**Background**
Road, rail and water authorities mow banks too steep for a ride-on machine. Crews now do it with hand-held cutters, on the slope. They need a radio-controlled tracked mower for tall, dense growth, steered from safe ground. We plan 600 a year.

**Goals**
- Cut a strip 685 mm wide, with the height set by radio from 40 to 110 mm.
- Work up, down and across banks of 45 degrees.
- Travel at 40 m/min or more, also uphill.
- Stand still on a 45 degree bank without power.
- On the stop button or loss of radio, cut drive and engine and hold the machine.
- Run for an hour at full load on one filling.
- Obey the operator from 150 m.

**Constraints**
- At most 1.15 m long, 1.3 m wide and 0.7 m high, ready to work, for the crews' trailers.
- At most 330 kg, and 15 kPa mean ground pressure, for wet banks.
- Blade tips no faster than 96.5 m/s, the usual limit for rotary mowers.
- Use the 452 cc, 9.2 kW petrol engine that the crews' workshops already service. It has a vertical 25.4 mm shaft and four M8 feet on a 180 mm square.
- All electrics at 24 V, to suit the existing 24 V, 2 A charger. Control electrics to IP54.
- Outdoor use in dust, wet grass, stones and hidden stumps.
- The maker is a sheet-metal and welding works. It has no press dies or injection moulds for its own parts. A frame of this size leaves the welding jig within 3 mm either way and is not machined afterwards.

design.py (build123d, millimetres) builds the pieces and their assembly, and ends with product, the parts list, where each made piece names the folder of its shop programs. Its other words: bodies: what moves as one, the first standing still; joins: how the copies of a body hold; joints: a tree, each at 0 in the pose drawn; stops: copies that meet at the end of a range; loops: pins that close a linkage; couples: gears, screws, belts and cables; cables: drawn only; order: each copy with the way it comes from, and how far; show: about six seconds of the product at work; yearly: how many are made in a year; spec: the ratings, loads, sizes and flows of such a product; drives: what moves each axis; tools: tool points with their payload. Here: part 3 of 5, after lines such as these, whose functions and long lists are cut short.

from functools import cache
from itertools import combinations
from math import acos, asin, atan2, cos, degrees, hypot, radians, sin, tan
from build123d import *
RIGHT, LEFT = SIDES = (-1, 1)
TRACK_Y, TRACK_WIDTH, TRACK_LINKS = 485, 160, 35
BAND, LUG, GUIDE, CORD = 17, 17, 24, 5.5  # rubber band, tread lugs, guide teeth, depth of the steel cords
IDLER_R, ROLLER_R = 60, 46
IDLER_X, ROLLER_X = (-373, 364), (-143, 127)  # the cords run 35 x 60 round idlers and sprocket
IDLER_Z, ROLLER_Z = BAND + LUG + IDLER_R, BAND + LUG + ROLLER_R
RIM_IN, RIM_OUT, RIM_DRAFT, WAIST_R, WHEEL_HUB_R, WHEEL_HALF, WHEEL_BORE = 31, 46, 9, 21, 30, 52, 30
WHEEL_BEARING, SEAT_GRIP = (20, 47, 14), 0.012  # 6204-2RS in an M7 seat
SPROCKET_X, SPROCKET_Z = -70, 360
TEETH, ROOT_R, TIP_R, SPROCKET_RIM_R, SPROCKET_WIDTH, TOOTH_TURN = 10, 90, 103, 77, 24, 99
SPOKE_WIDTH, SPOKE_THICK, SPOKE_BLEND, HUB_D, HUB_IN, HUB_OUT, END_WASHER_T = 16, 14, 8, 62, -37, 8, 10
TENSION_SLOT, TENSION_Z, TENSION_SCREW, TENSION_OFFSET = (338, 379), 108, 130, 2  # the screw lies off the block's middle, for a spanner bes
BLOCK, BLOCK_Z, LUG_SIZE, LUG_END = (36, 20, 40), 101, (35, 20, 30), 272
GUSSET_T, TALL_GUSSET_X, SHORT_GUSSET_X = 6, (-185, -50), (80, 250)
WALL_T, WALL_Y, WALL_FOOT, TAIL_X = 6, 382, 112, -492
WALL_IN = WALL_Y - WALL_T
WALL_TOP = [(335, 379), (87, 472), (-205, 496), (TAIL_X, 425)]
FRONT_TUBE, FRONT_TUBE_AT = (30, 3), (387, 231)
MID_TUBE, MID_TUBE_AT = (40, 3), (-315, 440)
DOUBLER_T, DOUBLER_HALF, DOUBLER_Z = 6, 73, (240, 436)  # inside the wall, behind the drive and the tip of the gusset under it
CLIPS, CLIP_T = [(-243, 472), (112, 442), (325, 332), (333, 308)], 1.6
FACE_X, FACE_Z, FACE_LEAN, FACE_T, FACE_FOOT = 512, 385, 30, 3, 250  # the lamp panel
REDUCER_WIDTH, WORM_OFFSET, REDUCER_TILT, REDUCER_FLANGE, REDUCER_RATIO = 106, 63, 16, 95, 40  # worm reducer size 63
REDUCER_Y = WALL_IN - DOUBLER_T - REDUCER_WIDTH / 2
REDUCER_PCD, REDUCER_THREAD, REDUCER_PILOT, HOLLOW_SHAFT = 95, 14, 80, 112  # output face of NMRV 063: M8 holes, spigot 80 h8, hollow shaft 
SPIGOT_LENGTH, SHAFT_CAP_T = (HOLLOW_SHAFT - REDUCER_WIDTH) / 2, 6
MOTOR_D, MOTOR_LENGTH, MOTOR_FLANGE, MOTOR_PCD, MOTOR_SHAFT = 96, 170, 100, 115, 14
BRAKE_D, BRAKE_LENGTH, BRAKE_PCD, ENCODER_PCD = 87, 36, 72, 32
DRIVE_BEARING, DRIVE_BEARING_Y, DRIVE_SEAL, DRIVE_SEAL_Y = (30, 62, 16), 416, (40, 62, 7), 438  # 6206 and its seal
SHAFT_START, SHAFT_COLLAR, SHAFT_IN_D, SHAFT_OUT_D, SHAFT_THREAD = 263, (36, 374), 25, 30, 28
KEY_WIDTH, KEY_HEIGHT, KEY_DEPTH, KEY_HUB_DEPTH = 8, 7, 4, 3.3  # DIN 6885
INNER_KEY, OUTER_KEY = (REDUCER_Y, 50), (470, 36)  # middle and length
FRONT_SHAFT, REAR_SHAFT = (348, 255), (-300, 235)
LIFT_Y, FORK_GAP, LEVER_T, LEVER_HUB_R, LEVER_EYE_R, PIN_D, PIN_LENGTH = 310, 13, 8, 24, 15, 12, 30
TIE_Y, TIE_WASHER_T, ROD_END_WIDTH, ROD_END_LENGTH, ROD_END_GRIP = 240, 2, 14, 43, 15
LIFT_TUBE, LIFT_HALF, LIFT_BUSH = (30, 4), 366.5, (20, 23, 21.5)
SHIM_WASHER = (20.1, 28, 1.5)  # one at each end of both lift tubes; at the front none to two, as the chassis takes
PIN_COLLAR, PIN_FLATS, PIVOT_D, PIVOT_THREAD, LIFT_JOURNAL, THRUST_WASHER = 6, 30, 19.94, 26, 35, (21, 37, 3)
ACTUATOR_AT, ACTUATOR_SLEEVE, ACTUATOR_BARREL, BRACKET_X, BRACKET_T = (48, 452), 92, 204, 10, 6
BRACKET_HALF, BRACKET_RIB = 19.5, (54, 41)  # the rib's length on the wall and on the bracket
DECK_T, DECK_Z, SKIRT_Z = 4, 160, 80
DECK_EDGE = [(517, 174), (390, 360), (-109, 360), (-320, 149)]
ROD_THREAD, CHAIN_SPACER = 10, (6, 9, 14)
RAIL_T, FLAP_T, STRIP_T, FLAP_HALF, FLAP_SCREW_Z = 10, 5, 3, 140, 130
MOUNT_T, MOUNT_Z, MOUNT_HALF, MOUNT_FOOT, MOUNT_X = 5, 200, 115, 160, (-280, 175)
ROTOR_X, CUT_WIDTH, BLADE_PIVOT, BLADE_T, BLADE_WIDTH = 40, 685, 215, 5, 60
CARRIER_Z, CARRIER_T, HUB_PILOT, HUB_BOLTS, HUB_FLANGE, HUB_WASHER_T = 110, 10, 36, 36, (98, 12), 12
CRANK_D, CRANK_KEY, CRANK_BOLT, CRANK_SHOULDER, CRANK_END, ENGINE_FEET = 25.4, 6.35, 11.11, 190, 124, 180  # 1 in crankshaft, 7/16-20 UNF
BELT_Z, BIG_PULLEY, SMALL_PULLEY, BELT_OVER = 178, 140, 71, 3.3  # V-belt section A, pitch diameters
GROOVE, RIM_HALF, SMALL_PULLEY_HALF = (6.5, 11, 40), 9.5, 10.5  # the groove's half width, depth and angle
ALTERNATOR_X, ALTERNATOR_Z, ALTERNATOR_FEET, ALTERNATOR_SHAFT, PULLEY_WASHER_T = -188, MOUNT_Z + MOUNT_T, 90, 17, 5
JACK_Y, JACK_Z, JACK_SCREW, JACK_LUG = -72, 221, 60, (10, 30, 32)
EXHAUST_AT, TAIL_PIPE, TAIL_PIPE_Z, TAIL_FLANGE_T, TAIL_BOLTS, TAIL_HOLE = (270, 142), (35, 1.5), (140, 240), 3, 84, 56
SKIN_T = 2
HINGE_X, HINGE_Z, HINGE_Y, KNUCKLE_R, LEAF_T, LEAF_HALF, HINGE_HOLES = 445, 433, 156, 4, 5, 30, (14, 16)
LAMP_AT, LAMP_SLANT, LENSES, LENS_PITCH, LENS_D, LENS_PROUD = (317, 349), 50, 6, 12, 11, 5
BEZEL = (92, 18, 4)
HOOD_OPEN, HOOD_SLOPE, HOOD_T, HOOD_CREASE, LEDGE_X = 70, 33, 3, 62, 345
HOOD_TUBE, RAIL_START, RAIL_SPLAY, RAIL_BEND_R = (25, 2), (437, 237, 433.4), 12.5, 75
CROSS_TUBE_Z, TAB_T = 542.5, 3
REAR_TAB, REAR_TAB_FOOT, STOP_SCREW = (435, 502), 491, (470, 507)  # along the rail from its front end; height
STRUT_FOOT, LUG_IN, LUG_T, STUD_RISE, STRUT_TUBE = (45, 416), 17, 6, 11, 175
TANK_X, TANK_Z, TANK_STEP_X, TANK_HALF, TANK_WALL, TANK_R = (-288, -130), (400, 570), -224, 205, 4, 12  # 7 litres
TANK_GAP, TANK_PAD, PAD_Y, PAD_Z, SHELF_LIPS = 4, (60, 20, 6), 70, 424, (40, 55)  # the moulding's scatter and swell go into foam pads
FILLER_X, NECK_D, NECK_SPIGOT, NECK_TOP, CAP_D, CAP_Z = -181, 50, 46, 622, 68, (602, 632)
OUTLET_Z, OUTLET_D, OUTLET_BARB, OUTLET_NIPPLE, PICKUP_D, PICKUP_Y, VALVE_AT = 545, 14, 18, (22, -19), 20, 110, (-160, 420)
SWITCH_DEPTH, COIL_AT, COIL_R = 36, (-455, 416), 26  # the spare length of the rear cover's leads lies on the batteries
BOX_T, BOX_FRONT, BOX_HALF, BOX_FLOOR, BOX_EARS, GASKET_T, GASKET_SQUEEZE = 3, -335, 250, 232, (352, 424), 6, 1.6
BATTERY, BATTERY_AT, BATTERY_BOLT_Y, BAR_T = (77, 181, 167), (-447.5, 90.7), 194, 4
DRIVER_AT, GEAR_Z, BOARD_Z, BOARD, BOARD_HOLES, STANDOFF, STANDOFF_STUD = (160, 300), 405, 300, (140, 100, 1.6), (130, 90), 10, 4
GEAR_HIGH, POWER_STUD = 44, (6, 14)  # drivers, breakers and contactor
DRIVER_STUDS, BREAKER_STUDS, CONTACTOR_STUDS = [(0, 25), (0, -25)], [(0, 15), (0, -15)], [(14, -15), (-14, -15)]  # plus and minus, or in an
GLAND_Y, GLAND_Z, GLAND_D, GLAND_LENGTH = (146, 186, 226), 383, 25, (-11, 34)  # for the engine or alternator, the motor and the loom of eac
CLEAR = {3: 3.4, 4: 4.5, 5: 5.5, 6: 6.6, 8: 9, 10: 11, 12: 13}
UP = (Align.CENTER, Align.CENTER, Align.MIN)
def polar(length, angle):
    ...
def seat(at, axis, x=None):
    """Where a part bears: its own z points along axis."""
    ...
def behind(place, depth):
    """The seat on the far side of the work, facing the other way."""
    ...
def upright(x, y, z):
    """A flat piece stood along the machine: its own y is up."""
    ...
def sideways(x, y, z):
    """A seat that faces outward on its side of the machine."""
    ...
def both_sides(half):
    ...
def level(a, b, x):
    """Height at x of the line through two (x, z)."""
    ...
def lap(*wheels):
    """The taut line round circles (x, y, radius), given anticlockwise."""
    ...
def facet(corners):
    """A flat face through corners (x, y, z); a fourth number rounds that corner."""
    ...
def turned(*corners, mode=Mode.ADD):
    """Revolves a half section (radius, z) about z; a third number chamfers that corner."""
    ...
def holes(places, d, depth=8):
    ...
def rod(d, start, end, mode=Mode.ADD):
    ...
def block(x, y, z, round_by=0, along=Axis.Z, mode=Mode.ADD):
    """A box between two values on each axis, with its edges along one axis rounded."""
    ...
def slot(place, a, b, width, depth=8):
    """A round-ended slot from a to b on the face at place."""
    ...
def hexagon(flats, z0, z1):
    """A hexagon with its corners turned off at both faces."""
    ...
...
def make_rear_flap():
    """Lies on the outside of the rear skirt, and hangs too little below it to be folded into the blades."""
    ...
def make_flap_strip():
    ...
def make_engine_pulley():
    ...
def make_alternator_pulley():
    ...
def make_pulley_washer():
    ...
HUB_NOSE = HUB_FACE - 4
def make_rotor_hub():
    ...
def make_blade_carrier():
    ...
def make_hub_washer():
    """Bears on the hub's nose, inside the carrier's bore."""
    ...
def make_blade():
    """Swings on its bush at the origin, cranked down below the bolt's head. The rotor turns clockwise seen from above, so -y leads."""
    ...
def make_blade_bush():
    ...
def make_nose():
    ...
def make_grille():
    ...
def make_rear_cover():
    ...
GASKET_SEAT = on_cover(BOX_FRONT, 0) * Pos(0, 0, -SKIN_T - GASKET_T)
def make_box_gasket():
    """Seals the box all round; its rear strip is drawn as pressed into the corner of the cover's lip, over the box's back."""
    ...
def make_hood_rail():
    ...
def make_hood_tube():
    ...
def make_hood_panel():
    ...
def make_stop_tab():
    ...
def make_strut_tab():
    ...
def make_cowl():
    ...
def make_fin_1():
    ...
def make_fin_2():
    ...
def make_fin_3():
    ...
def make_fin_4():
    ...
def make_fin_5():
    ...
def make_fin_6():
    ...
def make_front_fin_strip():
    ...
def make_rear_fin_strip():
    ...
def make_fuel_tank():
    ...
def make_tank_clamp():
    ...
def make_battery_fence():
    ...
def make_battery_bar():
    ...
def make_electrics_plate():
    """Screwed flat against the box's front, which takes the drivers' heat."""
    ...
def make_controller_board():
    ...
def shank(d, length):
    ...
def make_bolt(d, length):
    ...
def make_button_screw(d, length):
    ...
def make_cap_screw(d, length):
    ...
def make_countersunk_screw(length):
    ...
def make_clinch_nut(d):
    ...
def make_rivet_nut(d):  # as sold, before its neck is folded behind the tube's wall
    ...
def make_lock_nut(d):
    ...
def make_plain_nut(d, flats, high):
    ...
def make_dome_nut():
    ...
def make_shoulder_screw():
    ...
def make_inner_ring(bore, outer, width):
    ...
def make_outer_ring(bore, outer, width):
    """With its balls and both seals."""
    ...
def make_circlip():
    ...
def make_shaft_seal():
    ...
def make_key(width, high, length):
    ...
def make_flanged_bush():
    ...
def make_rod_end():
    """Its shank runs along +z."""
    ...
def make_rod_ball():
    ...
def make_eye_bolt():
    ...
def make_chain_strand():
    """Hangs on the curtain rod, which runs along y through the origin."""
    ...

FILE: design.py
def make_clip(feet, loop, bore):
    """A cable clip: screws at feet along x, the lead along y at loop."""
    with BuildPart() as clip:
        block((min(*feet, loop + 7) - 7, max(*feet, loop - 7) + 7), (-7, 7), (0, CLIP_T), 3)
        rod(bore + 3, (loop, -7, bore / 2 + 1.5), (loop, 7, bore / 2 + 1.5))
        rod(bore, (loop, -8, bore / 2 + 1.5), (loop, 8, bore / 2 + 1.5), Mode.SUBTRACT)
        holes([Pos(x, 0) for x in feet], CLEAR[6])
    return clip.part


def make_grommet():
    with BuildPart() as grommet:
        turned((5.6, -1.5), (9, -1.5, 0.6), (9, 0), (7.5, 0), (7.5, BRACKET_T), (9, BRACKET_T), (9, BRACKET_T + 1.5, 0.6), (5.6, BRACKET_T + 1.5))
    return grommet.part


def make_shaft_cap():
    r, rim, floor = REDUCER_PILOT / 2 + 0.2, REDUCER_PCD / 2 + 9, SPIGOT_LENGTH + 1
    with BuildPart() as cap:
        turned((r, 0), (rim, 0), (rim, SHAFT_CAP_T, 1), (0, SHAFT_CAP_T), (0, floor), (r, floor))
        holes(HOUSING_HOLES[::2], CLEAR[8])
    return cap.part


def make_standoff():
    with BuildPart() as post:
        hexagon(5.5, 0, STANDOFF)
        shank(3, STANDOFF_STUD)
        holes([Pos(0, 0, STANDOFF)], 3, 6)
    return post.part


def make_gland():
    r, (start, end) = GLAND_D / 2, GLAND_LENGTH
    with BuildPart() as gland:
        hexagon(30, 0, 6)
        hexagon(29, 10, end - 9)
        turned((0, start), (r, start, 0.5), (r, end - 9), (14, end - 9), (10, end), (0, end))
        Hole(9)
    return gland.part


# ======================================================================================== bought: units
def make_track():
    """Lies in its own XY plane, y up."""
    wheels = [(IDLER_X[0], IDLER_Z, IDLER_R), (IDLER_X[1], IDLER_Z, IDLER_R), (SPROCKET_X, SPROCKET_Z, ROOT_R)]
    grown = lambda by: lap(*[(x, z, r + by) for x, z, r in wheels])
    cords, half, pitch = grown(CORD), TRACK_WIDTH / 2, grown(CORD).length / TRACK_LINKS
    first = cords.param_at_point(Vector(SPROCKET_X, SPROCKET_Z) + Vector(polar(ROOT_R + CORD, TOOTH_TURN)))

    def links(shift):
        places = [(first + (k + shift) / TRACK_LINKS) % 1 for k in range(TRACK_LINKS)]
        return [seat(cords @ u, (cords % u).cross(Vector(0, 0, 1)), cords % u) * Pos(0, 0, -CORD) for u in places]

    bone = lambda plan, z: facet([(u, v, z) for u, v in (*plan, *[(-u, v) for u, v in plan[::-1]])]).outer_wire()
    lug = Solid.make_loft([bone([(22, 4), (22, 23), (14, 34), (14, 50), (20, 60), (20, half)], BAND - 4), bone([(15, 9), (15, 19), (6, 30), (6, 54), (12, 64), (12, half)], BAND + LUG)], ruled=True)
    lug -= Solid.extrude(facet([(-30, half - 14, BAND + LUG), (-30, half, BAND + LUG - 7), (-30, half, BAND + LUG)]), (60, 0, 0))
    guide = Solid.make_loft([bone([(15, 13.5), (15, RIM_IN - 1.5)], 2), bone([(5, 16), (5, 24)], -GUIDE)], ruled=True)
    with BuildPart() as track:
        extrude(Face(grown(BAND), [grown(0)]), half, both=True)
        extrude(Face(grown(BAND + 1), [grown(BAND - 1.5)]), 2, both=True, mode=Mode.SUBTRACT)
        add([place * Solid.make_box(0.6 * pitch, 26, 18, Plane((-0.3 * pitch, -13, -4.4))) for place in links(0)], mode=Mode.SUBTRACT)
        add([place * Rot(0, 0, turn) * tooth for tooth, shifts in ((lug, (0.25, 0.75)), (guide, (0.5, 0.5))) for turn, shift in zip((0, 180), shifts) for place in links(shift)])
        split(bisect_by=Plane.ZX)
    return track.part


def make_reducer_case():
    half = REDUCER_WIDTH / 2
    with BuildPart() as case:
        block((-72, 72), (9 - half, half - 9), (-72, 52), 18, Axis.Y)
        rod(114, (0, -half, 0), (0, half, 0))
        add(upright(0, HOLLOW_SHAFT / 2, 0) * make_ring(30, REDUCER_PILOT - 0.03, HOLLOW_SHAFT, 0.5))
        rod(74, (-REDUCER_FLANGE, 0, WORM_OFFSET), (66, 0, WORM_OFFSET))
        block((-REDUCER_FLANGE, 12 - REDUCER_FLANGE), (-50, 50), (WORM_OFFSET - 50, WORM_OFFSET + 50), 10, Axis.X)
        rod(91, (0, -15.1, 0), (0, 15.1, 0), Mode.SUBTRACT)
        rod(38, (-35.1, 0, WORM_OFFSET), (35.1, 0, WORM_OFFSET), Mode.SUBTRACT)
        rod(32.1, (-REDUCER_FLANGE, 0, WORM_OFFSET), (56, 0, WORM_OFFSET), Mode.SUBTRACT)
        holes([upright(0, 0, 0)], 40.1, HOLLOW_SHAFT / 2)
        holes([sideways(0, s * half, 0) * hole for s in SIDES for hole in HOUSING_HOLES], 8, REDUCER_THREAD)
        holes([MOTOR_SEAT * hole for hole in MOTOR_HOLES], 8, 12)
    return case.part


def make_worm_wheel():
    half = HOLLOW_SHAFT / 2
    with BuildPart() as wheel:
        turned(*both_sides([(44, 15), (20, 15), (20, half), (SHAFT_IN_D / 2, half, 0.5)]))
        keyway(SHAFT_IN_D, KEY_WIDTH, KEY_HUB_DEPTH, -half, half)
    return wheel.part


def make_worm():
    with BuildPart() as worm:
        turned((MOTOR_SHAFT / 2, -2, 0.5), (16, -2), (16, 35 - REDUCER_FLANGE), (18, 35 - REDUCER_FLANGE), (18, -35 - REDUCER_FLANGE), (16, -35 - REDUCER_FLANGE), (16, -150), (0, -150), (0, -36), (MOTOR_SHAFT / 2, -36))
        keyway(MOTOR_SHAFT, 5, 2.3, -36, 0)
    return worm.part

def make_motor():
    r, half = MOTOR_D / 2, MOTOR_FLANGE / 2
    with BuildPart() as motor:
        block((-half, half), (-half, half), (0, 10), 10)
        turned((0, 10), (r, 10), (r, 24), (r - 2, 24), (r - 2, 138), (r, 138), (r, MOTOR_LENGTH, 2), (0, MOTOR_LENGTH))
        block((40, 60), (-20, 20), (28, 62), 4, Axis.X)  # terminal box
        rod(55, (0, 0, 25), (0, 0, 135), Mode.SUBTRACT)
        Hole(MOTOR_SHAFT / 2 + 0.03)
        holes(MOTOR_HOLES, CLEAR[8], 10)
        holes([Pos(0, 0, MOTOR_LENGTH) * hole for hole in BRAKE_HOLES], 4, 12)
    return motor.part


def make_motor_rotor():
    with BuildPart() as rotor:
        rod(MOTOR_SHAFT, (0, 0, -32), (0, 0, MOTOR_LENGTH + BRAKE_LENGTH - 1))
        rod(54, (0, 0, 25.1), (0, 0, 134.9))
        for z in ((-29, -5), (MOTOR_LENGTH + 2, MOTOR_LENGTH + 12)):  # its two keys
            block((0, MOTOR_SHAFT / 2 + 2), (-2.5, 2.5), z)
    return rotor.part


def make_brake():
    with BuildPart() as brake:
        turned((10, 0), (BRAKE_D / 2, 0, 0.5), (BRAKE_D / 2, BRAKE_LENGTH, 1), (10, BRAKE_LENGTH), (10, 12.1), (30, 12.1), (30, 1.9), (10, 1.9))
        holes(BRAKE_HOLES, CLEAR[4], BRAKE_LENGTH)
        holes([Pos(0, 0, BRAKE_LENGTH) * hole for hole in ENCODER_HOLES], 3, 8)
    return brake.part


def make_brake_disc():
    with BuildPart() as disc:
        turned((MOTOR_SHAFT / 2, 2), (29, 2), (29, 12), (MOTOR_SHAFT / 2, 12))
        keyway(MOTOR_SHAFT, 5, 2.3, 0, 12)
    return disc.part


def make_encoder():
    with BuildPart() as encoder:
        turned((0, 0), (21, 0), (21, 10, 1), (0, 10))
        holes(ENCODER_HOLES, CLEAR[3], 10)
    return encoder.part


def make_actuator_case():
    """Rear pin at the origin, rod along z, motor underneath."""
    with BuildPart() as case:
        rod(28, (0, -14.5, 0), (0, 14.5, 0))
        block((-14, 14), (-14.5, 14.5), (0, 22))
        extrude(Pos(0, 0, 22) * Face(lap((0, 0, 23), (45, 0, 23))), 23, (0, 0, 1))
        turned((0, 45), (22, 45), (22, ACTUATOR_SLEEVE, 1), (0, ACTUATOR_SLEEVE))
        rod(43, (45, 0, 45), (45, 0, 130))
        block((-20, 20), (-BRACKET_T / 2 - 0.2, BRACKET_T / 2 + 0.2), (-15, 20), mode=Mode.SUBTRACT)
        rod(28.1, (0, 0, 44), (0, 0, ACTUATOR_SLEEVE), Mode.SUBTRACT)
        holes([upright(0, 0, 0)], PIN_D, 15)
    return case.part


def make_actuator_barrel():
    with BuildPart() as barrel:
        turned((14.05, ACTUATOR_SLEEVE), (19, ACTUATOR_SLEEVE), (19, ACTUATOR_BARREL - 12), (20.5, ACTUATOR_BARREL - 12, 0.5), (20.5, ACTUATOR_BARREL, 2), (14.05, ACTUATOR_BARREL))
    return barrel.part


def make_actuator_rod():
    length = ACTUATOR_WAY.length
    with BuildPart() as ram:
        turned((0, 44 - STROKE[0]), (14, 44 - STROKE[0]), (14, length - 54), (15.5, length - 54, 0.5), (15.5, length - 49, 0.5), (14, length - 49), (14, length - 38, 2), (0, length - 38))
        block((-11, 11), (-6, 6), (length - 40, length))
        rod(26, (0, -6, length), (0, 6, length))
        holes([upright(0, 0, length)], PIN_D)
    return ram.part


def make_engine():
    """Sump, crankcase, finned cylinder, carburettor and starter; the crankshaft's axis is z, the cylinder points forward."""
    feet = [Pos(u * ENGINE_FEET / 2, v * ENGINE_FEET / 2) for u in SIDES for v in SIDES]
    with BuildPart() as engine:
        turned((0, 0), (112, 0), (122, 45), (0, 45))
        with Locations(*feet):
            Cylinder(18, 30, align=UP)
        block((-120, 115), (-112, 112), (45, 170), 60)
        rod(100, (100, 0, 110), (235, 0, 110))
        for x in range(124, 230, 13):
            block((x, x + 4), (-62, 62), (52, 168), 14, Axis.X)
        block((232, 270), (-52, 52), (68, 152), 14, Axis.X)
        rod(40, (185, -40, 140), (185, -110, 140))  # carburettor
        rod(30, (185, 40, 100), (185, 95, 100))  # exhaust port
        rod(66, (-70, -122, 50), (-70, -122, 168))  # starter
        rod(18, (57, -175, 190), (57, -175, 60))  # oil filler
        rod(18, (57, -184, 60), (57, -90, 60))
        rod(30.1, (0, 0, 0), (0, 0, 160), Mode.SUBTRACT)
        rod(120.2, (0, 0, 59.9), (0, 0, 150.1), Mode.SUBTRACT)
        holes(feet, 8, 20)
    return engine.part


def make_crankshaft():
    shoulder, end, r = CRANK_SHOULDER - MOUNT_Z, CRANK_END - MOUNT_Z, CRANK_D / 2 - 0.01
    with BuildPart() as crank:
        turned((0, end), (r, end, 1), (r, shoulder), (15, shoulder), (15, 60), (60, 60), (60, 150), (15, 150), (15, 159), (0, 159))
        extrude(Pos(CRANK_D / 2 - 3.5, 0, (shoulder + end) / 2) * key_shape(CRANK_KEY, 56), CRANK_KEY, (1, 0, 0), mode=Mode.SUBTRACT)
        holes([Pos(0, 0, end)], CRANK_BOLT, 28)
    return crank.part


def make_engine_shroud():
    with BuildPart() as shroud:
        turned((0, 170), (150, 170), (150, 255, 22), (100, 258), (88, 285, 8), (0, 285))
        block((60, 235), (-72, 72), (170, 236), 25)
        with Locations((0, 0, 285)), PolarLocations(55, 16):  # air slots
            Box(40, 7, 10, mode=Mode.SUBTRACT)
    return shroud.part


def make_air_cleaner():
    with BuildPart() as cleaner:
        block((130, 205), (-200, -110), (115, 215), 10)
        chamfer(cleaner.faces().sort_by(Axis.Z)[-1].edges(), 5)
    return cleaner.part


def make_governor_rod():
    with BuildPart() as link:
        rod(11, (205, -186, 204), (268, -186, 204))
        rod(19, (268, -186, 204), (274, -186, 204))
    return link.part


def make_silencer():
    x, y = EXHAUST_AT[0] - ROTOR_X, EXHAUST_AT[1]
    with BuildPart() as silencer:
        block((110, 260), (95, 190), (50, 150), 30, Axis.X)
        rod(26, (x, y, 50), (x, y, 25))
        rod(22, (x, y, 60), (x, y, 25), Mode.SUBTRACT)
    return silencer.part


def make_dipstick():
    with BuildPart() as cap:
        turned((0, 0), (10, 0), (10, 8), (6, 10), (6, 24, 2), (0, 24))
    return cap.part


def make_alternator():
    feet = [Pos(u * ALTERNATOR_FEET / 2, v * ALTERNATOR_FEET / 2) for u in SIDES for v in SIDES]
    with BuildPart() as case:
        block((-56, 56), (-56, 56), (0, 16), 11)
        turned((0, 16), (62, 16, 4), (62, 108, 4), (52, 108), (52, 130, 5), (0, 130))
        with Locations((0, 0, 36), (0, 0, 88)), PolarLocations(62, 14):  # air slots
            Box(8, 10, 18, mode=Mode.SUBTRACT)
        rod(22.1, (0, 0, 0), (0, 0, 110), Mode.SUBTRACT)
        rod(90.6, (0, 0, 29.9), (0, 0, 90.1), Mode.SUBTRACT)
        holes(feet, 6, 14)
    return case.part


def make_alternator_rotor():
    shoulder, end, r = BELT_Z + SMALL_PULLEY_HALF - ALTERNATOR_Z, BELT_Z - 10 - ALTERNATOR_Z, ALTERNATOR_SHAFT / 2 - 0.01
    with BuildPart() as rotor:
        turned((0, end), (r, end, 0.5), (r, shoulder), (11, shoulder), (11, 30), (45, 30), (45, 90), (11, 90), (11, 108), (0, 108))
        block((0, r + 2), (-2.5, 2.5), (end + 2, shoulder - 2))  # its key
        holes([Pos(0, 0, end)], 6, 18)
    return rotor.part


def make_v_belt():
    grown = lambda by, z: Pos(0, 0, z) * lap((ALTERNATOR_X, 0, SMALL_PULLEY / 2 + BELT_OVER + by), (ROTOR_X, 0, BIG_PULLEY / 2 + BELT_OVER + by))
    narrow = 6.5 - 8 * tan(radians(20))
    with BuildPart() as belt:
        extrude(Face(grown(0, 0)), 6.5, both=True)
        add(Solid.make_loft([grown(1, -6.5 - tan(radians(20))), grown(-8, -narrow), grown(-8, narrow), grown(1, 6.5 + tan(radians(20)))], ruled=True), mode=Mode.SUBTRACT)
    return belt.part


def make_hinge_leaf(knuckles, under):
    """Cranked, so that it lies under sheet of that thickness with only its knuckle showing."""
    with BuildPart() as leaf:
        block((1.5, 22), (-LEAF_HALF, LEAF_HALF), (-under - LEAF_T, -under), 2)
        for span in knuckles:
            rod(2 * KNUCKLE_R, (0, span[0], KNUCKLE_R), (0, span[1], KNUCKLE_R))
            block((1.5, KNUCKLE_R), span, (-under - LEAF_T, KNUCKLE_R))
        pinned = len(knuckles) > 1
        rod(4 if pinned else 4.1, (0, -LEAF_HALF, KNUCKLE_R), (0, LEAF_HALF, KNUCKLE_R), Mode.ADD if pinned else Mode.SUBTRACT)
        holes(LEAF_HOLES, 5, under + LEAF_T)
    return leaf.part


def ball_socket(z):
    add(Pos(0, 0, z) * (Solid.make_sphere(8) & Solid.make_box(20, 7, 20, Plane((-10, -3.5, -10)))))
    add(Pos(0, 0, z) * Solid.make_sphere(5.04), mode=Mode.SUBTRACT)


PISTON_Z = STRUT_OPEN - STRUT_TUBE + 10


def make_strut_rod():
    with BuildPart() as ram:
        turned((0, 6), (3.2, 6), (3.2, 9), (5.5, 12), (5.5, 22), (4, 22), (4, PISTON_Z), (7.5, PISTON_Z), (7.5, PISTON_Z + 8), (0, PISTON_Z + 8))
        ball_socket(0)
    return ram.part


def make_strut_tube():
    mouth = STRUT_SHUT - STRUT_TUBE
    with BuildPart() as tube:
        turned((4.04, mouth), (9, mouth, 1.5), (9, STRUT_SHUT - 26, 2), (5.5, STRUT_SHUT - 26), (5.5, STRUT_SHUT - 12), (3.2, STRUT_SHUT - 9), (3.2, STRUT_SHUT - 6), (0, STRUT_SHUT - 6),
               (0, STRUT_SHUT - 32), (7.54, STRUT_SHUT - 32), (7.54, mouth + 10), (4.04, mouth + 10))
        ball_socket(STRUT_SHUT)
    return tube.part


def make_ball_stud():
    with BuildPart() as stud:
        hexagon(10, 0, 3)
        rod(4.4, (0, 0, 3), (0, 0, STUD_RISE))
        with Locations((0, 0, STUD_RISE)):
            Sphere(5)
        shank(6, 7)
    return stud.part


def make_hood_stop():
    """Screwed inside the rear tab; x points down."""
    top, foot = STOP_SCREW[1] - REAR_TAB_FOOT, STOP_SCREW[1] - level(*WALL_TOP[1:3], STOP_SCREWS[0].position.X)
    with BuildPart() as stop:
        block((-9, top + 1), (-9, 9), (-TAB_T - 8, -TAB_T), 2)
        rod(28, (top, 0, -TAB_T), (foot, 0, -TAB_T))
        Hole(3, TAB_T + 8)
    return stop.part


def make_latch_base():
    with BuildPart() as base:
        block((-9, 9), (-21, 21), (0, 2), 4)
        for s in SIDES:
            block((-6, 6), sorted((s * 6.2, s * 8.2)), (2, LATCH_PIN_Z + 6), 3, Axis.Y)
        rod(4, (0, -8.2, LATCH_PIN_Z), (0, 8.2, LATCH_PIN_Z))
        holes(LATCH_HOLES, CLEAR[4])
    return base.part


def make_latch():
    head = LATCH_HEAD_Z
    with BuildPart() as latch:
        rod(16, (0, -6, LATCH_PIN_Z), (0, 6, LATCH_PIN_Z))
        turned((0, LATCH_PIN_Z), (5.5, LATCH_PIN_Z), (5.5, 21), (9, 24), (9, head - 18), (4, head - 12), (4, head), (9, head, 1), (9, head + 7, 3), (4.5, head + 8), (7, head + 13), (7, head + 20, 3), (0, head + 20))
        rod(4.1, (0, -7, LATCH_PIN_Z), (0, 7, LATCH_PIN_Z), Mode.SUBTRACT)
    return latch.part


def make_latch_keeper():
    """x is up, z outward."""
    with BuildPart() as keeper:
        block((-7, 6), (-21, 21), (0, 2), 3)
        extrude(facet(both_sides([(3, 11, 2), (3, 11, 26), (3, 8.5, 26), (3, 5.2, LATCH_OUT), (3, 5.2, 10)])), 3, (1, 0, 0))
        holes(LATCH_HOLES, CLEAR[4])
    return keeper.part


def make_lamp():
    """Sits behind the lamp panel."""
    half = LENS_PITCH * LENSES / 2 + 4
    with BuildPart() as lamp:
        block((-half, half), (-12, 8.5), (-FACE_T - 12, -FACE_T), 6)
        block((-29, 29), (-24, 0), (-FACE_T - 5, -FACE_T), 5)
        holes(LAMP_HOLES, CLEAR[3], FACE_T + 5)
    return lamp.part


def make_lamp_lens():
    half = LENS_PITCH * (LENSES - 1) / 2
    with BuildPart() as lens:
        extrude(Pos(0, 0, LENS_PROUD) * Face(lap((-half, 0, LENS_D / 2 + 1), (half, 0, LENS_D / 2 + 1))), FACE_T + LENS_PROUD, (0, 0, -1))
        add([Solid.make_sphere(LENS_D / 2, Plane((k * LENS_PITCH - half, 0, LENS_PROUD)), 0, 90) for k in range(LENSES)])
    return lens.part


def make_lamp_bezel():
    (length, width, thick), half = BEZEL, LENS_PITCH * (LENSES - 1)
    with BuildPart() as bezel:
        with BuildSketch():
            SlotOverall(length, width)
        extrude(amount=thick)
        chamfer(bezel.faces().sort_by(Axis.Z)[-1].edges(), 1)
        slot(Pos(), (-half / 2, 0), (half / 2, 0), LENS_D + 2.2)
    return bezel.part


def make_filler_neck():
    top, bore = TANK_Z[1], NECK_SPIGOT / 2 - 3
    with BuildPart() as neck:
        turned((bore, top - TANK_WALL), (NECK_SPIGOT / 2, top - TANK_WALL, 0.5), (NECK_SPIGOT / 2, top), (29, top), (29, top + 4, 1), (NECK_D / 2, top + 4), (NECK_D / 2, NECK_TOP, 0.5), (bore, NECK_TOP))
    return neck.part


def make_fuel_cap():
    r, (low, high) = CAP_D / 2, CAP_Z
    with BuildPart() as cap:
        turned((NECK_D / 2, low), (r - 3, low), (r, low + 5), (r, high - 12), (r - 10, high), (0, high), (0, NECK_TOP), (NECK_D / 2, NECK_TOP))
        with Locations((0, 0, low)), PolarLocations(r + 4, 10):  # finger grips
            Cylinder(6, high - low, align=UP, mode=Mode.SUBTRACT)
    return cap.part


def make_fuel_outlet():
    """An elbow high in the tank's front wall, with a barb inside for the pick-up's hose."""
    r, (out, low) = OUTLET_D / 2, OUTLET_NIPPLE
    with BuildPart() as outlet:
        turned((0, -28), (8, -28, 2), (8, -4), (12, -4), (12, 0), (r, 0), (r, TANK_WALL, 0.5), (3.5, TANK_WALL), (3.5, OUTLET_BARB, 0.5), (0, OUTLET_BARB))
        rod(8, (0, 0, low), (out, 0, low))
        rod(5, (0, 0, low - 2), (0, 0, OUTLET_BARB), Mode.SUBTRACT)
        rod(5, (0, 0, low), (out, 0, low), Mode.SUBTRACT)
    return outlet.part


def make_fuel_pickup():
    """A ball on a limp hose: it rolls with the petrol to the tank's lowest corner."""
    with BuildPart() as pickup:
        Sphere(PICKUP_D / 2)
        Hole(2.5)
    return pickup.part


def make_fuel_valve():
    """Its barbs point up and down, along y."""
    with BuildPart() as valve:
        block((-29, 29), (-12, 12), (0, 4), 4)
        block((-14, 14), (-12, 12), (4, 24), 3)
        rod(7, (0, -28, 14), (0, 28, 14))
        turned((0, 24), (12, 24), (12, 52, 2), (0, 52))  # coil
        holes(VALVE_HOLES, CLEAR[4])
    return valve.part


def make_tank_pad():
    with BuildPart() as pad:
        Box(*TANK_PAD, align=UP)
    return pad.part


POLES = [(26, v * 70, BATTERY[2] + 10) for v in SIDES]


def make_battery():
    with BuildPart() as battery:
        Box(*BATTERY, align=UP)
        fillet(battery.edges().filter_by(Axis.Z), 4)
        for x, y, z in POLES:
            rod(12, (x, y, BATTERY[2]), (x, y, z))
    return battery.part


def make_module(base, body, pattern, studs=()):
    """A cased unit on a foot 4 thick."""
    with BuildPart() as unit:
        block((-base[0] / 2, base[0] / 2), (-base[1] / 2, base[1] / 2), (0, 4), 4)
        block((-body[0] / 2, body[0] / 2), (-body[1] / 2, body[1] / 2), (4, body[2]), 4)
        holes(pattern, CLEAR[4])
        for x, y in studs:
            rod(POWER_STUD[0], (x, y, body[2]), (x, y, body[2] + POWER_STUD[1]))
    return unit.part


def make_vent(fan):
    with BuildPart() as vent:
        block((-40, 40), (-40, 40), (0, 8), 6)
        rod(61, (0, 0, 0), (0, 0, -28 if fan else -BOX_T))
        rod(56, (0, 0, 3), (0, 0, -28), Mode.SUBTRACT)
        for y in range(-21, 22, 7):
            block((-24, 24), (y - 2, y + 2), (2, 8), mode=Mode.SUBTRACT)
        holes(VENT_HOLES, CLEAR[3])
    return vent.part


def make_panel_part(thread, depth, *head):
    """Goes through the rear cover and takes a nut; head is its half section above the cover."""
    with BuildPart() as part:
        turned((0, -depth), (thread / 2, -depth, 0.5), (thread / 2, 0), *head, (0, head[-1][1]))
    return part.part


def make_main_switch():
    with BuildPart() as switch:
        add(make_panel_part(PANEL_PARTS[0][1], SWITCH_DEPTH, (20, 0), (20, 12, 2), (14, 12), (14, 20, 1)))
        block((-24, 24), (-6, 6), (16, 32), 4, Axis.Y)
    return switch.part


if __name__ == "__main__":
    track, beam, idler, roller, sprocket = make_track(), make_track_beam(), make_idler(), make_roller(), make_sprocket()
    tall_gusset, short_gusset, lug, slider, bracket, strut_lug = make_tall_gusset(), make_short_gusset(), make_tension_lug(), make_tension_block(), make_actuator_bracket(), make_strut_lug()
    rib, doubler, pad, bezel, chain_spacer = make_bracket_rib(), make_drive_doubler(), make_tank_pad(), make_lamp_bezel(), make_washer(*CHAIN_SPACER)
    idler_axle, roller_axle, spacer, inner_ring, outer_ring = make_idler_axle(), make_roller_axle(), make_wheel_spacer(), make_inner_ring(*WHEEL_BEARING), make_outer_ring(*WHEEL_BEARING)
    reducer, worm_wheel, worm, motor, motor_rotor, brake, disc, encoder = make_reducer_case(), make_worm_wheel(), make_worm(), make_motor(), make_motor_rotor(), make_brake(), make_brake_disc(), make_encoder()
    housing, shaft, sleeve, circlip, seal = make_bearing_housing(), make_drive_shaft(), make_seal_sleeve(), make_circlip(), make_shaft_seal()
    drive_inner, drive_outer = make_inner_ring(*DRIVE_BEARING), make_outer_ring(*DRIVE_BEARING)
    inner_key, outer_key = make_key(KEY_WIDTH, KEY_HEIGHT, INNER_KEY[1]), make_key(KEY_WIDTH, KEY_HEIGHT, OUTER_KEY[1])
    lift_tube, bell_crank, lift_arm, tie_crank, pivot_pin, lift_bush = make_lift_tube(), make_bell_crank(), make_lift_arm(), make_tie_crank(), make_pivot_pin(), make_flanged_bush()
    tie_rod, rod_end, rod_ball, lift_pin, rail, rail_bush = make_tie_rod(), make_rod_end(), make_rod_ball(), make_shoulder_screw(), make_deck_rail(), make_ring(PIN_D, PIN_D + 2, RAIL_T, 0.3)
    actuator, barrel, ram, blade, blade_bush = make_actuator_case(), make_actuator_barrel(), make_actuator_rod(), make_blade(), make_blade_bush()
    strand, eye_bolt, dome_nut, lamp, lens = make_chain_strand(), make_eye_bolt(), make_dome_nut(), make_lamp(), make_lamp_lens()
    hood_rail, stop_tab, strut_tab, hood_stop = make_hood_rail(), make_stop_tab(), make_strut_tab(), make_hood_stop()
    fin_2, fin_3, fin_4, fin_5, fin_6 = make_fin_2(), make_fin_3(), make_fin_4(), make_fin_5(), make_fin_6()
    nose_leaf, hood_leaf = make_hinge_leaf([(-LEAF_HALF, -15.1), (15.1, LEAF_HALF)], SKIN_T + FACE_T), make_hinge_leaf([(-15, 15)], HOOD_T)
    strut_rod, strut_tube, stud, latch_base, latch, keeper = make_strut_rod(), make_strut_tube(), make_ball_stud(), make_latch_base(), make_latch(), make_latch_keeper()
    battery, gland, standoff = make_battery(), make_gland(), make_standoff()
    driver, breaker = make_module((150, 100), (122, 100, GEAR_HIGH), DRIVER_HOLES, DRIVER_STUDS), make_module((44, 76), (44, 50, GEAR_HIGH), GEAR_HOLES, BREAKER_STUDS)
    p_clip, saddle = make_clip([0], 15, 12), make_clip([s * SADDLE_SPAN.length / 2 for s in SIDES], 0, 7)
    flap_seat = seat((DECK_EDGE[-1][0], 0, FLAP_SCREW_Z), (-1, 0, 0), (0, 0, 1))
    assembly = Compound(children=[
        Pos() * make_right_wall(),  # Right wall-1
        Pos() * make_left_wall(),  # Left wall-1
        *[upright(SPROCKET_X, s * (WALL_IN - DOUBLER_T / 2), SPROCKET_Z) * doubler for s in SIDES],  # Drive doubler
        Pos(FRONT_TUBE_AT[0], 0, FRONT_TUBE_AT[1]) * make_front_tube(),  # Front tube-1
        Pos(MID_TUBE_AT[0], 0, MID_TUBE_AT[1]) * make_middle_tube(),  # Middle tube-1
        Pos() * make_lamp_panel(),  # Lamp panel-1
        Pos() * make_tank_shelf(),  # Tank shelf-1
        Pos() * make_box_back(),  # Box back-1
        Pos() * make_box_front(),  # Box front-1
        Pos() * make_battery_fence(),  # Battery fence-1
        *[on_rail(s, 0, LUG_IN + LUG_T / 2, 0) * Rot(90, 0, 0) * strut_lug for s in SIDES],  # Strut lug
        *[Pos(BRACKET_X, s * LIFT_Y, ACTUATOR_AT[1]) * Rot(180 * (s == RIGHT), 0, 0) * bracket for s in SIDES],  # Actuator bracket
        *[Pos(BRACKET_X + BRACKET_T, s * WALL_IN, ACTUATOR_AT[1] - BRACKET_HALF + BRACKET_T / 2) * Rot(180 * (s == LEFT), 0, 0) * rib for s in SIDES],  # Bracket rib
        *[Pos(x, s * WALL_Y, 0) * Rot(0, 0, s * 90) * Rot(90, 0, 0) * tall_gusset for s in SIDES for x in TALL_GUSSET_X],  # Tall gusset
        *[Pos(x, s * WALL_Y, 0) * Rot(0, 0, s * 90) * Rot(90, 0, 0) * short_gusset for s in SIDES for x in SHORT_GUSSET_X],  # Short gusset
        *[Pos(0, s * TRACK_Y, 0) * beam for s in SIDES],  # Track beam
        *[Pos(LUG_END - LUG_SIZE[0] / 2, y, TENSION_Z) * Rot(180 * (screw < y), 0, 0) * lug for y, screw in zip(TENSION_Y, SCREW_Y)],  # Tension lug
        *[place * make_clinch_nut(6) for place in WALL_NUTS + BOX_NUTS],  # Chassis nut
        *[place * make_clinch_nut(5) for place in GRILLE_NUTS],  # Grille nut
        *[place * make_rivet_nut(6) for place in TANK_RIVET_NUTS],  # Tank rivet nut

        *[upright(0, s * TRACK_Y, 0) * track for s in SIDES],  # Track
        *[place * idler for place in IDLERS],  # Idler
        *[place * roller for place in ROLLERS],  # Roller
        *[place * idler_axle for place in IDLERS],  # Idler axle
        *[place * roller_axle for place in ROLLERS],  # Roller axle
        *[place * inner_ring for place in BEARINGS],  # Wheel bearing inner ring
        *[place * outer_ring for place in BEARINGS],  # Wheel bearing outer ring
        *[place * Pos(0, 0, WHEEL_BEARING[2]) * spacer for place in BEARINGS],  # Wheel spacer
        *[place * make_washer(17, 30, 3) for place in ROLLER_WASHERS],  # Roller washer
        *[place * Pos(0, 0, 3) * make_lock_nut(16) for place in ROLLER_WASHERS],  # Roller nut
        *[place * make_washer(10.5, 30, 2.5) for place in REAR_WASHERS + FRONT_WASHERS],  # Idler washer
        *[place * Pos(0, 0, 2.5) * make_bolt(10, 25) for place in REAR_WASHERS],  # Rear idler bolt
        *[place * Pos(0, 0, 2.5) * make_bolt(10, 45) for place in FRONT_WASHERS],  # Front idler bolt
        *[Pos(IDLER_X[1], y, BLOCK_Z) * Rot(0, 0, 180 * (screw < y)) * slider for y, screw in zip(TENSION_Y, SCREW_Y)],  # Tension block
        *[place * make_bolt(10, TENSION_SCREW) for place in TENSION_SCREWS],  # Tension screw
        *[place * make_plain_nut(10, 16, 8.4) for place in TENSION_NUTS],  # Tension nut

        *[place * reducer for place in REDUCERS],  # Reducer case
        *[place * Pos(0, 0, REDUCER_Y) * worm_wheel for place in DRIVE_AXES],  # Worm wheel
        *[place * make_shaft_cap() for place in SHAFT_CAPS],  # Shaft cap
        *[place * make_cap_screw(8, 16) for place in CAP_SCREWS],  # Shaft cap screw
        *[place * worm for place in MOTORS],  # Worm
        *[place * motor for place in MOTORS],  # Motor
        *[place * motor_rotor for place in MOTORS],  # Motor rotor
        *[place * make_cap_screw(8, 20) for place in MOTOR_SCREWS],  # Motor screw
        *[place * Pos(0, 0, MOTOR_LENGTH) * brake for place in MOTORS],  # Brake
        *[place * Pos(0, 0, MOTOR_LENGTH) * disc for place in MOTORS],  # Brake disc
        *[place * make_cap_screw(4, 45) for place in BRAKE_SCREWS],  # Brake screw
        *[place * Pos(0, 0, MOTOR_LENGTH + BRAKE_LENGTH) * encoder for place in MOTORS],  # Encoder
        *[place * make_cap_screw(3, 16) for place in ENCODER_SCREWS],  # Encoder screw
        *[place * housing for place in HOUSINGS],  # Bearing housing
        *[place * make_cap_screw(8, 35) for place in HOUSING_SCREWS],  # Housing screw
        *[place * shaft for place in DRIVE_AXES],  # Drive shaft
        *[place * Pos(SHAFT_IN_D / 2 - KEY_DEPTH, 0, INNER_KEY[0]) * inner_key for place in DRIVE_AXES],  # Inner key
        *[place * Pos(SHAFT_OUT_D / 2 - KEY_DEPTH, 0, OUTER_KEY[0]) * outer_key for place in DRIVE_AXES],  # Outer key
        *[place * Pos(0, 0, DRIVE_BEARING_Y) * drive_inner for place in DRIVE_AXES],  # Drive bearing inner ring

        *[place * Pos(0, 0, DRIVE_BEARING_Y) * drive_outer for place in DRIVE_AXES],  # Drive bearing outer ring
        *[place * Pos(0, 0, CIRCLIP_Y) * circlip for place in DRIVE_AXES],  # Circlip
        *[place * Pos(0, 0, DRIVE_SEAL_Y) * seal for place in DRIVE_AXES],  # Shaft seal
        *[place * Pos(0, 0, CIRCLIP_Y) * sleeve for place in DRIVE_AXES],  # Seal sleeve
        *[place * Pos(0, 0, TRACK_Y) * sprocket for place in DRIVE_AXES],  # Sprocket
        *[place * Pos(0, 0, TRACK_Y + HUB_OUT) * make_sprocket_washer() for place in DRIVE_AXES],  # Sprocket washer
        *[place * Pos(0, 0, TRACK_Y + HUB_OUT + END_WASHER_T) * make_bolt(12, 35) for place in DRIVE_AXES],  # Sprocket bolt

        *[upright(x, 0, z) * lift_tube for x, z in SHAFTS],  # Lift tube
        *[upright(FRONT_SHAFT[0], y, FRONT_SHAFT[1]) * bell_crank for y in FORK_Y],  # Bell crank
        *[upright(REAR_SHAFT[0], y, REAR_SHAFT[1]) * lift_arm for y in FORK_Y],  # Lift arm
        *[upright(x, s * (TIE_Y - TIE_WASHER_T - (ROD_END_WIDTH + LEVER_T) / 2), z) * tie_crank for s in SIDES for x, z in SHAFTS],  # Tie crank
        *[place * lift_bush for place in LIFT_ENDS],  # Lift bush
        *[place * Pos(0, 0, WALL_IN - LIFT_HALF) * pivot_pin for place in LIFT_ENDS[:2]],  # Pivot pin
        upright(REAR_SHAFT[0], 0, REAR_SHAFT[1]) * make_lift_axle(),  # Lift axle-1
        *[place * make_washer(*THRUST_WASHER) for place in THRUST_WASHERS],  # Thrust washer
        *[place * make_washer(*SHIM_WASHER) for place in SHIM_WASHERS],  # Shim washer
        *[place * make_axle_shim() for place in AXLE_SHIMS],  # Axle shim
        *[place * make_washer(13, 37, 3) for place in PIVOT_WASHERS],  # Pivot washer
        *[place * Pos(0, 0, 3) * make_bolt(12, 30) for place in PIVOT_WASHERS],  # Pivot bolt
        *[place * Pos(0, 0, ROD_END_LENGTH - ROD_END_GRIP) * tie_rod for place in ROD_ENDS[1::2]],  # Tie rod
        *[place * rod_end for place in ROD_ENDS],  # Rod end
        *[place * Pos(0, 0, ROD_END_LENGTH) * make_plain_nut(10, 16, 5) for place in ROD_ENDS],  # Rod nut
        *[place * rod_ball for place in ROD_BALLS],  # Rod end ball
        *[behind(place, ROD_END_WIDTH / 2) * make_washer(10.5, 20, TIE_WASHER_T) for place in ROD_BALLS],  # Tie washer
        *[behind(place, ROD_END_WIDTH / 2 + TIE_WASHER_T + LEVER_T) * make_bolt(10, 40) for place in ROD_BALLS],  # Tie bolt
        *[place * Pos(0, 0, ROD_END_WIDTH / 2) * make_lock_nut(10) for place in ROD_BALLS],  # Tie nut
        *[place * actuator for place in ACTUATORS],  # Actuator case
        *[place * barrel for place in ACTUATORS],  # Actuator barrel
        *[place * ram for place in ACTUATORS],  # Actuator rod
        *[place * lift_pin for place in LIFT_PINS],  # Lift pin
        *[behind(place, PIN_LENGTH) * make_lock_nut(10) for place in LIFT_PINS],  # Lift nut

        Pos() * make_deck(),  # Deck-1
        *[upright(0, s * LIFT_Y, 0) * rail for s in SIDES],  # Deck rail
        *[upright(x, s * LIFT_Y + RAIL_T / 2, z) * rail_bush for x, z in DECK_PINS for s in SIDES],  # Rail bush
        Pos() * make_curtain_rod(),  # Curtain rod-1
        *[place * strand for place in STRANDS],  # Chain
        *[place * eye_bolt for place in EYES],  # Eye bolt
        *[place * chain_spacer for place in CHAIN_SPACERS],  # Chain spacer
        *[place * make_lock_nut(5) for place in CURTAIN_NUTS],  # Curtain nut
        *[place * dome_nut for place in DOME_NUTS],  # Dome nut
        flap_seat * make_rear_flap(),  # Rear flap-1
        flap_seat * Pos(0, 0, FLAP_T) * make_flap_strip(),  # Flap strip-1
        *[place * make_bolt(6, 20) for place in FLAP_SCREWS],  # Flap screw
        *[behind(place, STRIP_T + FLAP_T + DECK_T) * make_lock_nut(6) for place in FLAP_SCREWS],  # Flap nut
        Pos(*EXHAUST_AT, TAIL_PIPE_Z[0]) * make_tail_pipe(),  # Tail pipe-1
        EXHAUST * make_tail_flange(),  # Tail flange-1
        *[place * make_bolt(6, 12) for place in TAIL_SCREWS],  # Tail screw
        *[place * make_clinch_nut(6) for place in TAIL_NUTS],  # Tail nut
        Pos() * make_engine_mount(),  # Engine mount-1
        Pos(JACK_STOP, JACK_Y, MOUNT_Z) * make_jack_lug(),  # Jack lug-1
        *[place * make_bolt(8, 20) for place in MOUNT_BOLTS],  # Mount bolt
        *[behind(place, MOUNT_T + DECK_T) * make_lock_nut(8) for place in MOUNT_BOLTS],  # Mount nut
        ENGINE * make_engine(),  # Engine-1
        ENGINE * make_engine_shroud(),  # Engine shroud-1
        ENGINE * make_air_cleaner(),  # Air cleaner-1
        ENGINE * make_governor_rod(),  # Governor rod-1
        ENGINE * make_silencer(),  # Silencer-1
        ENGINE * Pos(57, -175, 190) * make_dipstick(),  # Dipstick-1
        ENGINE * make_crankshaft(),  # Crankshaft-1
        *[place * make_bolt(8, 20) for place in ENGINE_BOLTS],  # Engine bolt
        ALTERNATOR * make_alternator(),  # Alternator-1
        ALTERNATOR * make_alternator_rotor(),  # Alternator rotor-1
        ALTERNATOR * make_alternator_plate(),  # Alternator plate-1
        *[place * make_bolt(6, 16) for place in ALTERNATOR_BOLTS],  # Alternator bolt
        *[place * make_clinch_nut(6) for place in SLIDE_NUTS],  # Slide nut
        *[place * make_washer(6.4, 18, 1.6) for place in SLIDE_BOLTS],  # Slide washer
        *[place * Pos(0, 0, 1.6) * make_bolt(6, 16) for place in SLIDE_BOLTS],  # Slide bolt
        JACK * make_bolt(8, JACK_SCREW),  # Jack screw-1
        JACK_NUT * make_plain_nut(8, 13, 6.8),  # Jack nut-1
        Pos(ALTERNATOR_X, 0, BELT_Z) * make_alternator_pulley(),  # Alternator pulley-1
        behind(Pos(ALTERNATOR_X, 0, BELT_Z), SMALL_PULLEY_HALF) * make_pulley_washer(),  # Pulley washer-1
        behind(Pos(ALTERNATOR_X, 0, BELT_Z), SMALL_PULLEY_HALF + PULLEY_WASHER_T) * make_countersunk_screw(20),  # Pulley screw-1
        ROTOR * Pos(CRANK_D / 2 - 3.5, 0, (CRANK_SHOULDER + CRANK_END) / 2) * make_key(CRANK_KEY, CRANK_KEY, 56),  # Crank key-1
        ROTOR * Pos(0, 0, BELT_Z) * make_engine_pulley(),  # Engine pulley-1
        Pos(0, 0, BELT_Z) * make_v_belt(),  # V-belt-1
        ROTOR * make_rotor_hub(),  # Rotor hub-1
        ROTOR * Pos(0, 0, CARRIER_Z) * make_blade_carrier(),  # Blade carrier-1
        *[place * make_bolt(10, 20) for place in CARRIER_BOLTS],  # Carrier bolt
        behind(ROTOR * Pos(0, 0, HUB_NOSE), 0) * make_hub_washer(),  # Hub washer-1
        behind(ROTOR * Pos(0, 0, HUB_NOSE), HUB_WASHER_T) * make_bolt(CRANK_BOLT, 38.1),  # Crank bolt-1
        *[place * blade for place in BLADES],  # Blade
        *[place * blade_bush for place in BLADES],  # Blade bush
        *[behind(place, BLADE_T + 2 * BLADE_PLAY + BUSH_FLANGE) * make_bolt(12, 40) for place in BLADES],  # Blade bolt
        *[place * Pos(0, 0, CARRIER_T) * make_lock_nut(12) for place in BLADES],  # Blade nut

        Pos() * make_nose(),  # Nose-1
        *[place * make_button_screw(6, 12) for place in NOSE_SCREWS],  # Nose screw
        Pos() * make_grille(),  # Grille-1
        *[place * make_button_screw(5, 8) for place in GRILLE_SCREWS],  # Grille screw
        *[place * lamp for place in LAMPS],  # Lamp
        *[place * lens for place in LAMPS],  # Lamp lens
        *[place * bezel for place in LAMPS],  # Lamp bezel
        *[place * make_button_screw(3, 8) for place in LAMP_SCREWS],  # Lamp screw
        *[place * make_grommet() for place in GROMMETS],  # Grommet
        *[place * p_clip for place in P_CLIPS],  # P-clip
        *[place * saddle for place in SADDLES],  # Saddle clip
        *[place * saddle for place in STRAP_EYES],  # Strap eye
        *[place * make_button_screw(6, 20) for place in CLIP_SCREWS],  # Clip screw
        *[place * make_lock_nut(6) for place in CLIP_NUTS],  # Clip nut

        *[on_rail(s, 0, HOOD_TUBE[0] / 2, 0) * Rot(90, 0, 0) * hood_rail for s in SIDES],  # Hood rail
        Pos(CROSS_X, 0, CROSS_TUBE_Z) * make_hood_tube(),  # Hood tube-1
        Pos() * make_hood_panel(),  # Hood panel-1
        Pos() * make_cowl(),  # Cowl-1
        *[place * stop_tab for place in STOP_TABS],  # Stop tab
        *[place * strut_tab for place in STRUT_TABS],  # Strut tab
        *[place * hood_stop for place in STOP_SCREWS],  # Hood stop
        *[place * make_button_screw(6, 10) for place in STOP_SCREWS],  # Stop screw
        fin_place(0) * make_fin_1(),  # Fin 1-1
        *[fin_place(s) * fin_2 for s in SIDES],  # Fin 2
        *[fin_place(2 * s) * fin_3 for s in SIDES],  # Fin 3
        *[fin_place(3 * s) * fin_4 for s in SIDES],  # Fin 4
        *[fin_place(4 * s) * fin_5 for s in SIDES],  # Fin 5
        *[fin_place(5 * s) * fin_6 for s in SIDES],  # Fin 6
        Pos(FRONT_STRIP_X, 0, LEDGE_Z) * make_front_fin_strip(),  # Front fin strip-1
        Pos(CROSS_X, 0, CROSS_TOP) * make_rear_fin_strip(),  # Rear fin strip-1
        *[place * make_clinch_nut(4) for place in FIN_NUTS + KEEPER_NUTS],  # Hood nut
        *[place * make_rivet_nut(4) for place in FIN_RIVET_NUTS],  # Fin rivet nut
        *[place * make_button_screw(4, 10) for place in FRONT_FIN_SCREWS],  # Front fin screw
        *[place * make_button_screw(4, 16) for place in REAR_FIN_SCREWS],  # Rear fin screw
        *[place * nose_leaf for place in LEAVES[0]],  # Nose leaf
        *[place * hood_leaf for place in LEAVES[1]],  # Hood leaf
        *[place * make_button_screw(5, 10) for place in NOSE_LEAF_SCREWS + HOOD_LEAF_SCREWS],  # Hinge screw
        *[place * strut_rod for place in STRUTS],  # Gas spring rod
        *[place * strut_tube for place in STRUTS],  # Gas spring tube
        *[place * stud for place in FRAME_STUDS + HOOD_STUDS],  # Ball stud
        *[place * latch_base for place in LATCHES],  # Latch base
        *[place * latch for place in LATCHES],  # Latch
        *[place * keeper for place in KEEPERS],  # Latch keeper
        *[place * make_button_screw(4, 8) for place in LATCH_SCREWS + KEEPER_SCREWS],  # Latch screw

        Pos() * make_fuel_tank(),  # Fuel tank-1
        Pos(FILLER_X, 0, 0) * make_filler_neck(),  # Filler neck-1
        Pos(FILLER_X, 0, 0) * make_fuel_cap(),  # Fuel cap-1
        OUTLET * make_fuel_outlet(),  # Fuel outlet-1
        PICKUP * make_fuel_pickup(),  # Fuel pick-up-1
        FUEL_VALVE * make_fuel_valve(),  # Fuel valve-1
        *[place * make_button_screw(4, 8) for place in VALVE_SCREWS],  # Valve screw
        *[place * pad for place in TANK_PADS],  # Tank pad
        Pos(0, 0, CLAMP_Z) * make_tank_clamp(),  # Tank clamp-1
        *[place * make_bolt(6, 20) for place in TANK_SCREWS],  # Tank screw
        Pos() * make_rear_cover(),  # Rear cover-1
        GASKET_SEAT * make_box_gasket(),  # Box gasket-1
        *[place * make_button_screw(6, 12) for place in COVER_SCREWS],  # Cover screw
        MAIN_SWITCH * make_main_switch(),  # Main switch-1
        STOP_BUTTON * make_panel_part(22, 47, (15, 0), (15, 10, 1), (11, 10), (11, 22), (20, 24), (20, 36, 5)),  # Emergency stop-1
        VOLTMETER * make_panel_part(28, 35, (18, 0), (18, 5, 2)),  # Voltmeter-1
        SOCKET * make_panel_part(16, 16, (10, 0), (10, 10, 1)),  # Charging socket-1
        AERIAL * make_panel_part(10, 12, (9, 0), (9, 12, 3), (5, 12), (3.5, 52, 1.5)),  # Aerial-1
        behind(MAIN_SWITCH, SKIN_T) * make_plain_nut(22, 28, 6),  # Main switch nut-1
        behind(STOP_BUTTON, SKIN_T) * make_plain_nut(22, 28, 6),  # Emergency stop nut-1
        behind(VOLTMETER, SKIN_T) * make_plain_nut(28, 34, 6),  # Voltmeter nut-1
        behind(SOCKET, SKIN_T) * make_plain_nut(16, 19, 3),  # Socket nut-1
        behind(AERIAL, SKIN_T) * make_plain_nut(10, 14, 3),  # Aerial nut-1
        *[Pos(BATTERY_AT[0], s * BATTERY_AT[1], FLOOR_Z) * battery for s in SIDES],  # Battery
        Pos(BATTERY_AT[0], 0, FLOOR_Z + BATTERY[2]) * make_battery_bar(),  # Battery bar-1
        *[place * make_bolt(8, 190) for place in BATTERY_BOLTS],  # Battery bolt
        *[behind(place, BATTERY[2] + BAR_T + BOX_T) * make_lock_nut(8) for place in BATTERY_BOLTS],  # Battery nut
        Pos() * make_electrics_plate(),  # Electrics plate-1
        *[place * make_clinch_nut(6) for place in PLATE_NUTS],  # Plate nut
        *[place * make_button_screw(6, 12) for place in PLATE_SCREWS],  # Plate screw
        *[place * driver for place in DRIVERS],  # Motor driver
        CONTACTOR * make_module((50, 76), (50, 50, GEAR_HIGH), GEAR_HOLES, CONTACTOR_STUDS),  # Contactor-1
        BREAKERS[0] * breaker,  # Breaker-1
        BREAKERS[1] * breaker,  # Charging breaker-1
        RECEIVER * make_module((34, 76), (34, 50, 18), GEAR_HOLES),  # Receiver-1
        FUSE_BOX * make_module((34, 76), (34, 50, 20), GEAR_HOLES),  # Fuse box-1
        *[place * make_button_screw(4, 8) for place in GEAR_SCREWS],  # Module screw
        *[place * standoff for place in STANDOFFS],  # Standoff
        BOARD_SEAT * Pos(0, 0, STANDOFF) * make_controller_board(),  # Controller board-1
        *[place * Pos(0, 0, STANDOFF + BOARD[2]) * make_cap_screw(3, 6) for place in STANDOFFS],  # Board screw
        *[place * gland for place in GLANDS],  # Gland
        *[behind(place, BOX_T) * make_plain_nut(GLAND_D, 32, 6) for place in GLANDS],  # Gland nut
        VENTS[0] * make_vent(True),  # Filter fan-1
        VENTS[1] * make_vent(False),  # Outlet filter-1
        *[place * make_button_screw(3, 12) for place in VENT_SCREWS],  # Vent screw
    ])


# ======================================================================================== the product
STEEL, BLACK, ORANGE, ZINC, BRIGHT = "mild steel S235", "black paint", "#f4690f paint", "zinc steel", "stainless steel"
X, Y, Z, DOWNWARD, REARWARD = [1, 0, 0], [0, 1, 0], [0, 0, 1], [0, 0, -1], [-1, 0, 0]
HANDS = ((1, "right", RIGHT), (2, "left", LEFT))


def made(material, finish, *names, **more):
    return {name: {"folder": name.lower().replace(" ", "_"), "material": material, "finish": finish, **more} for name in names}
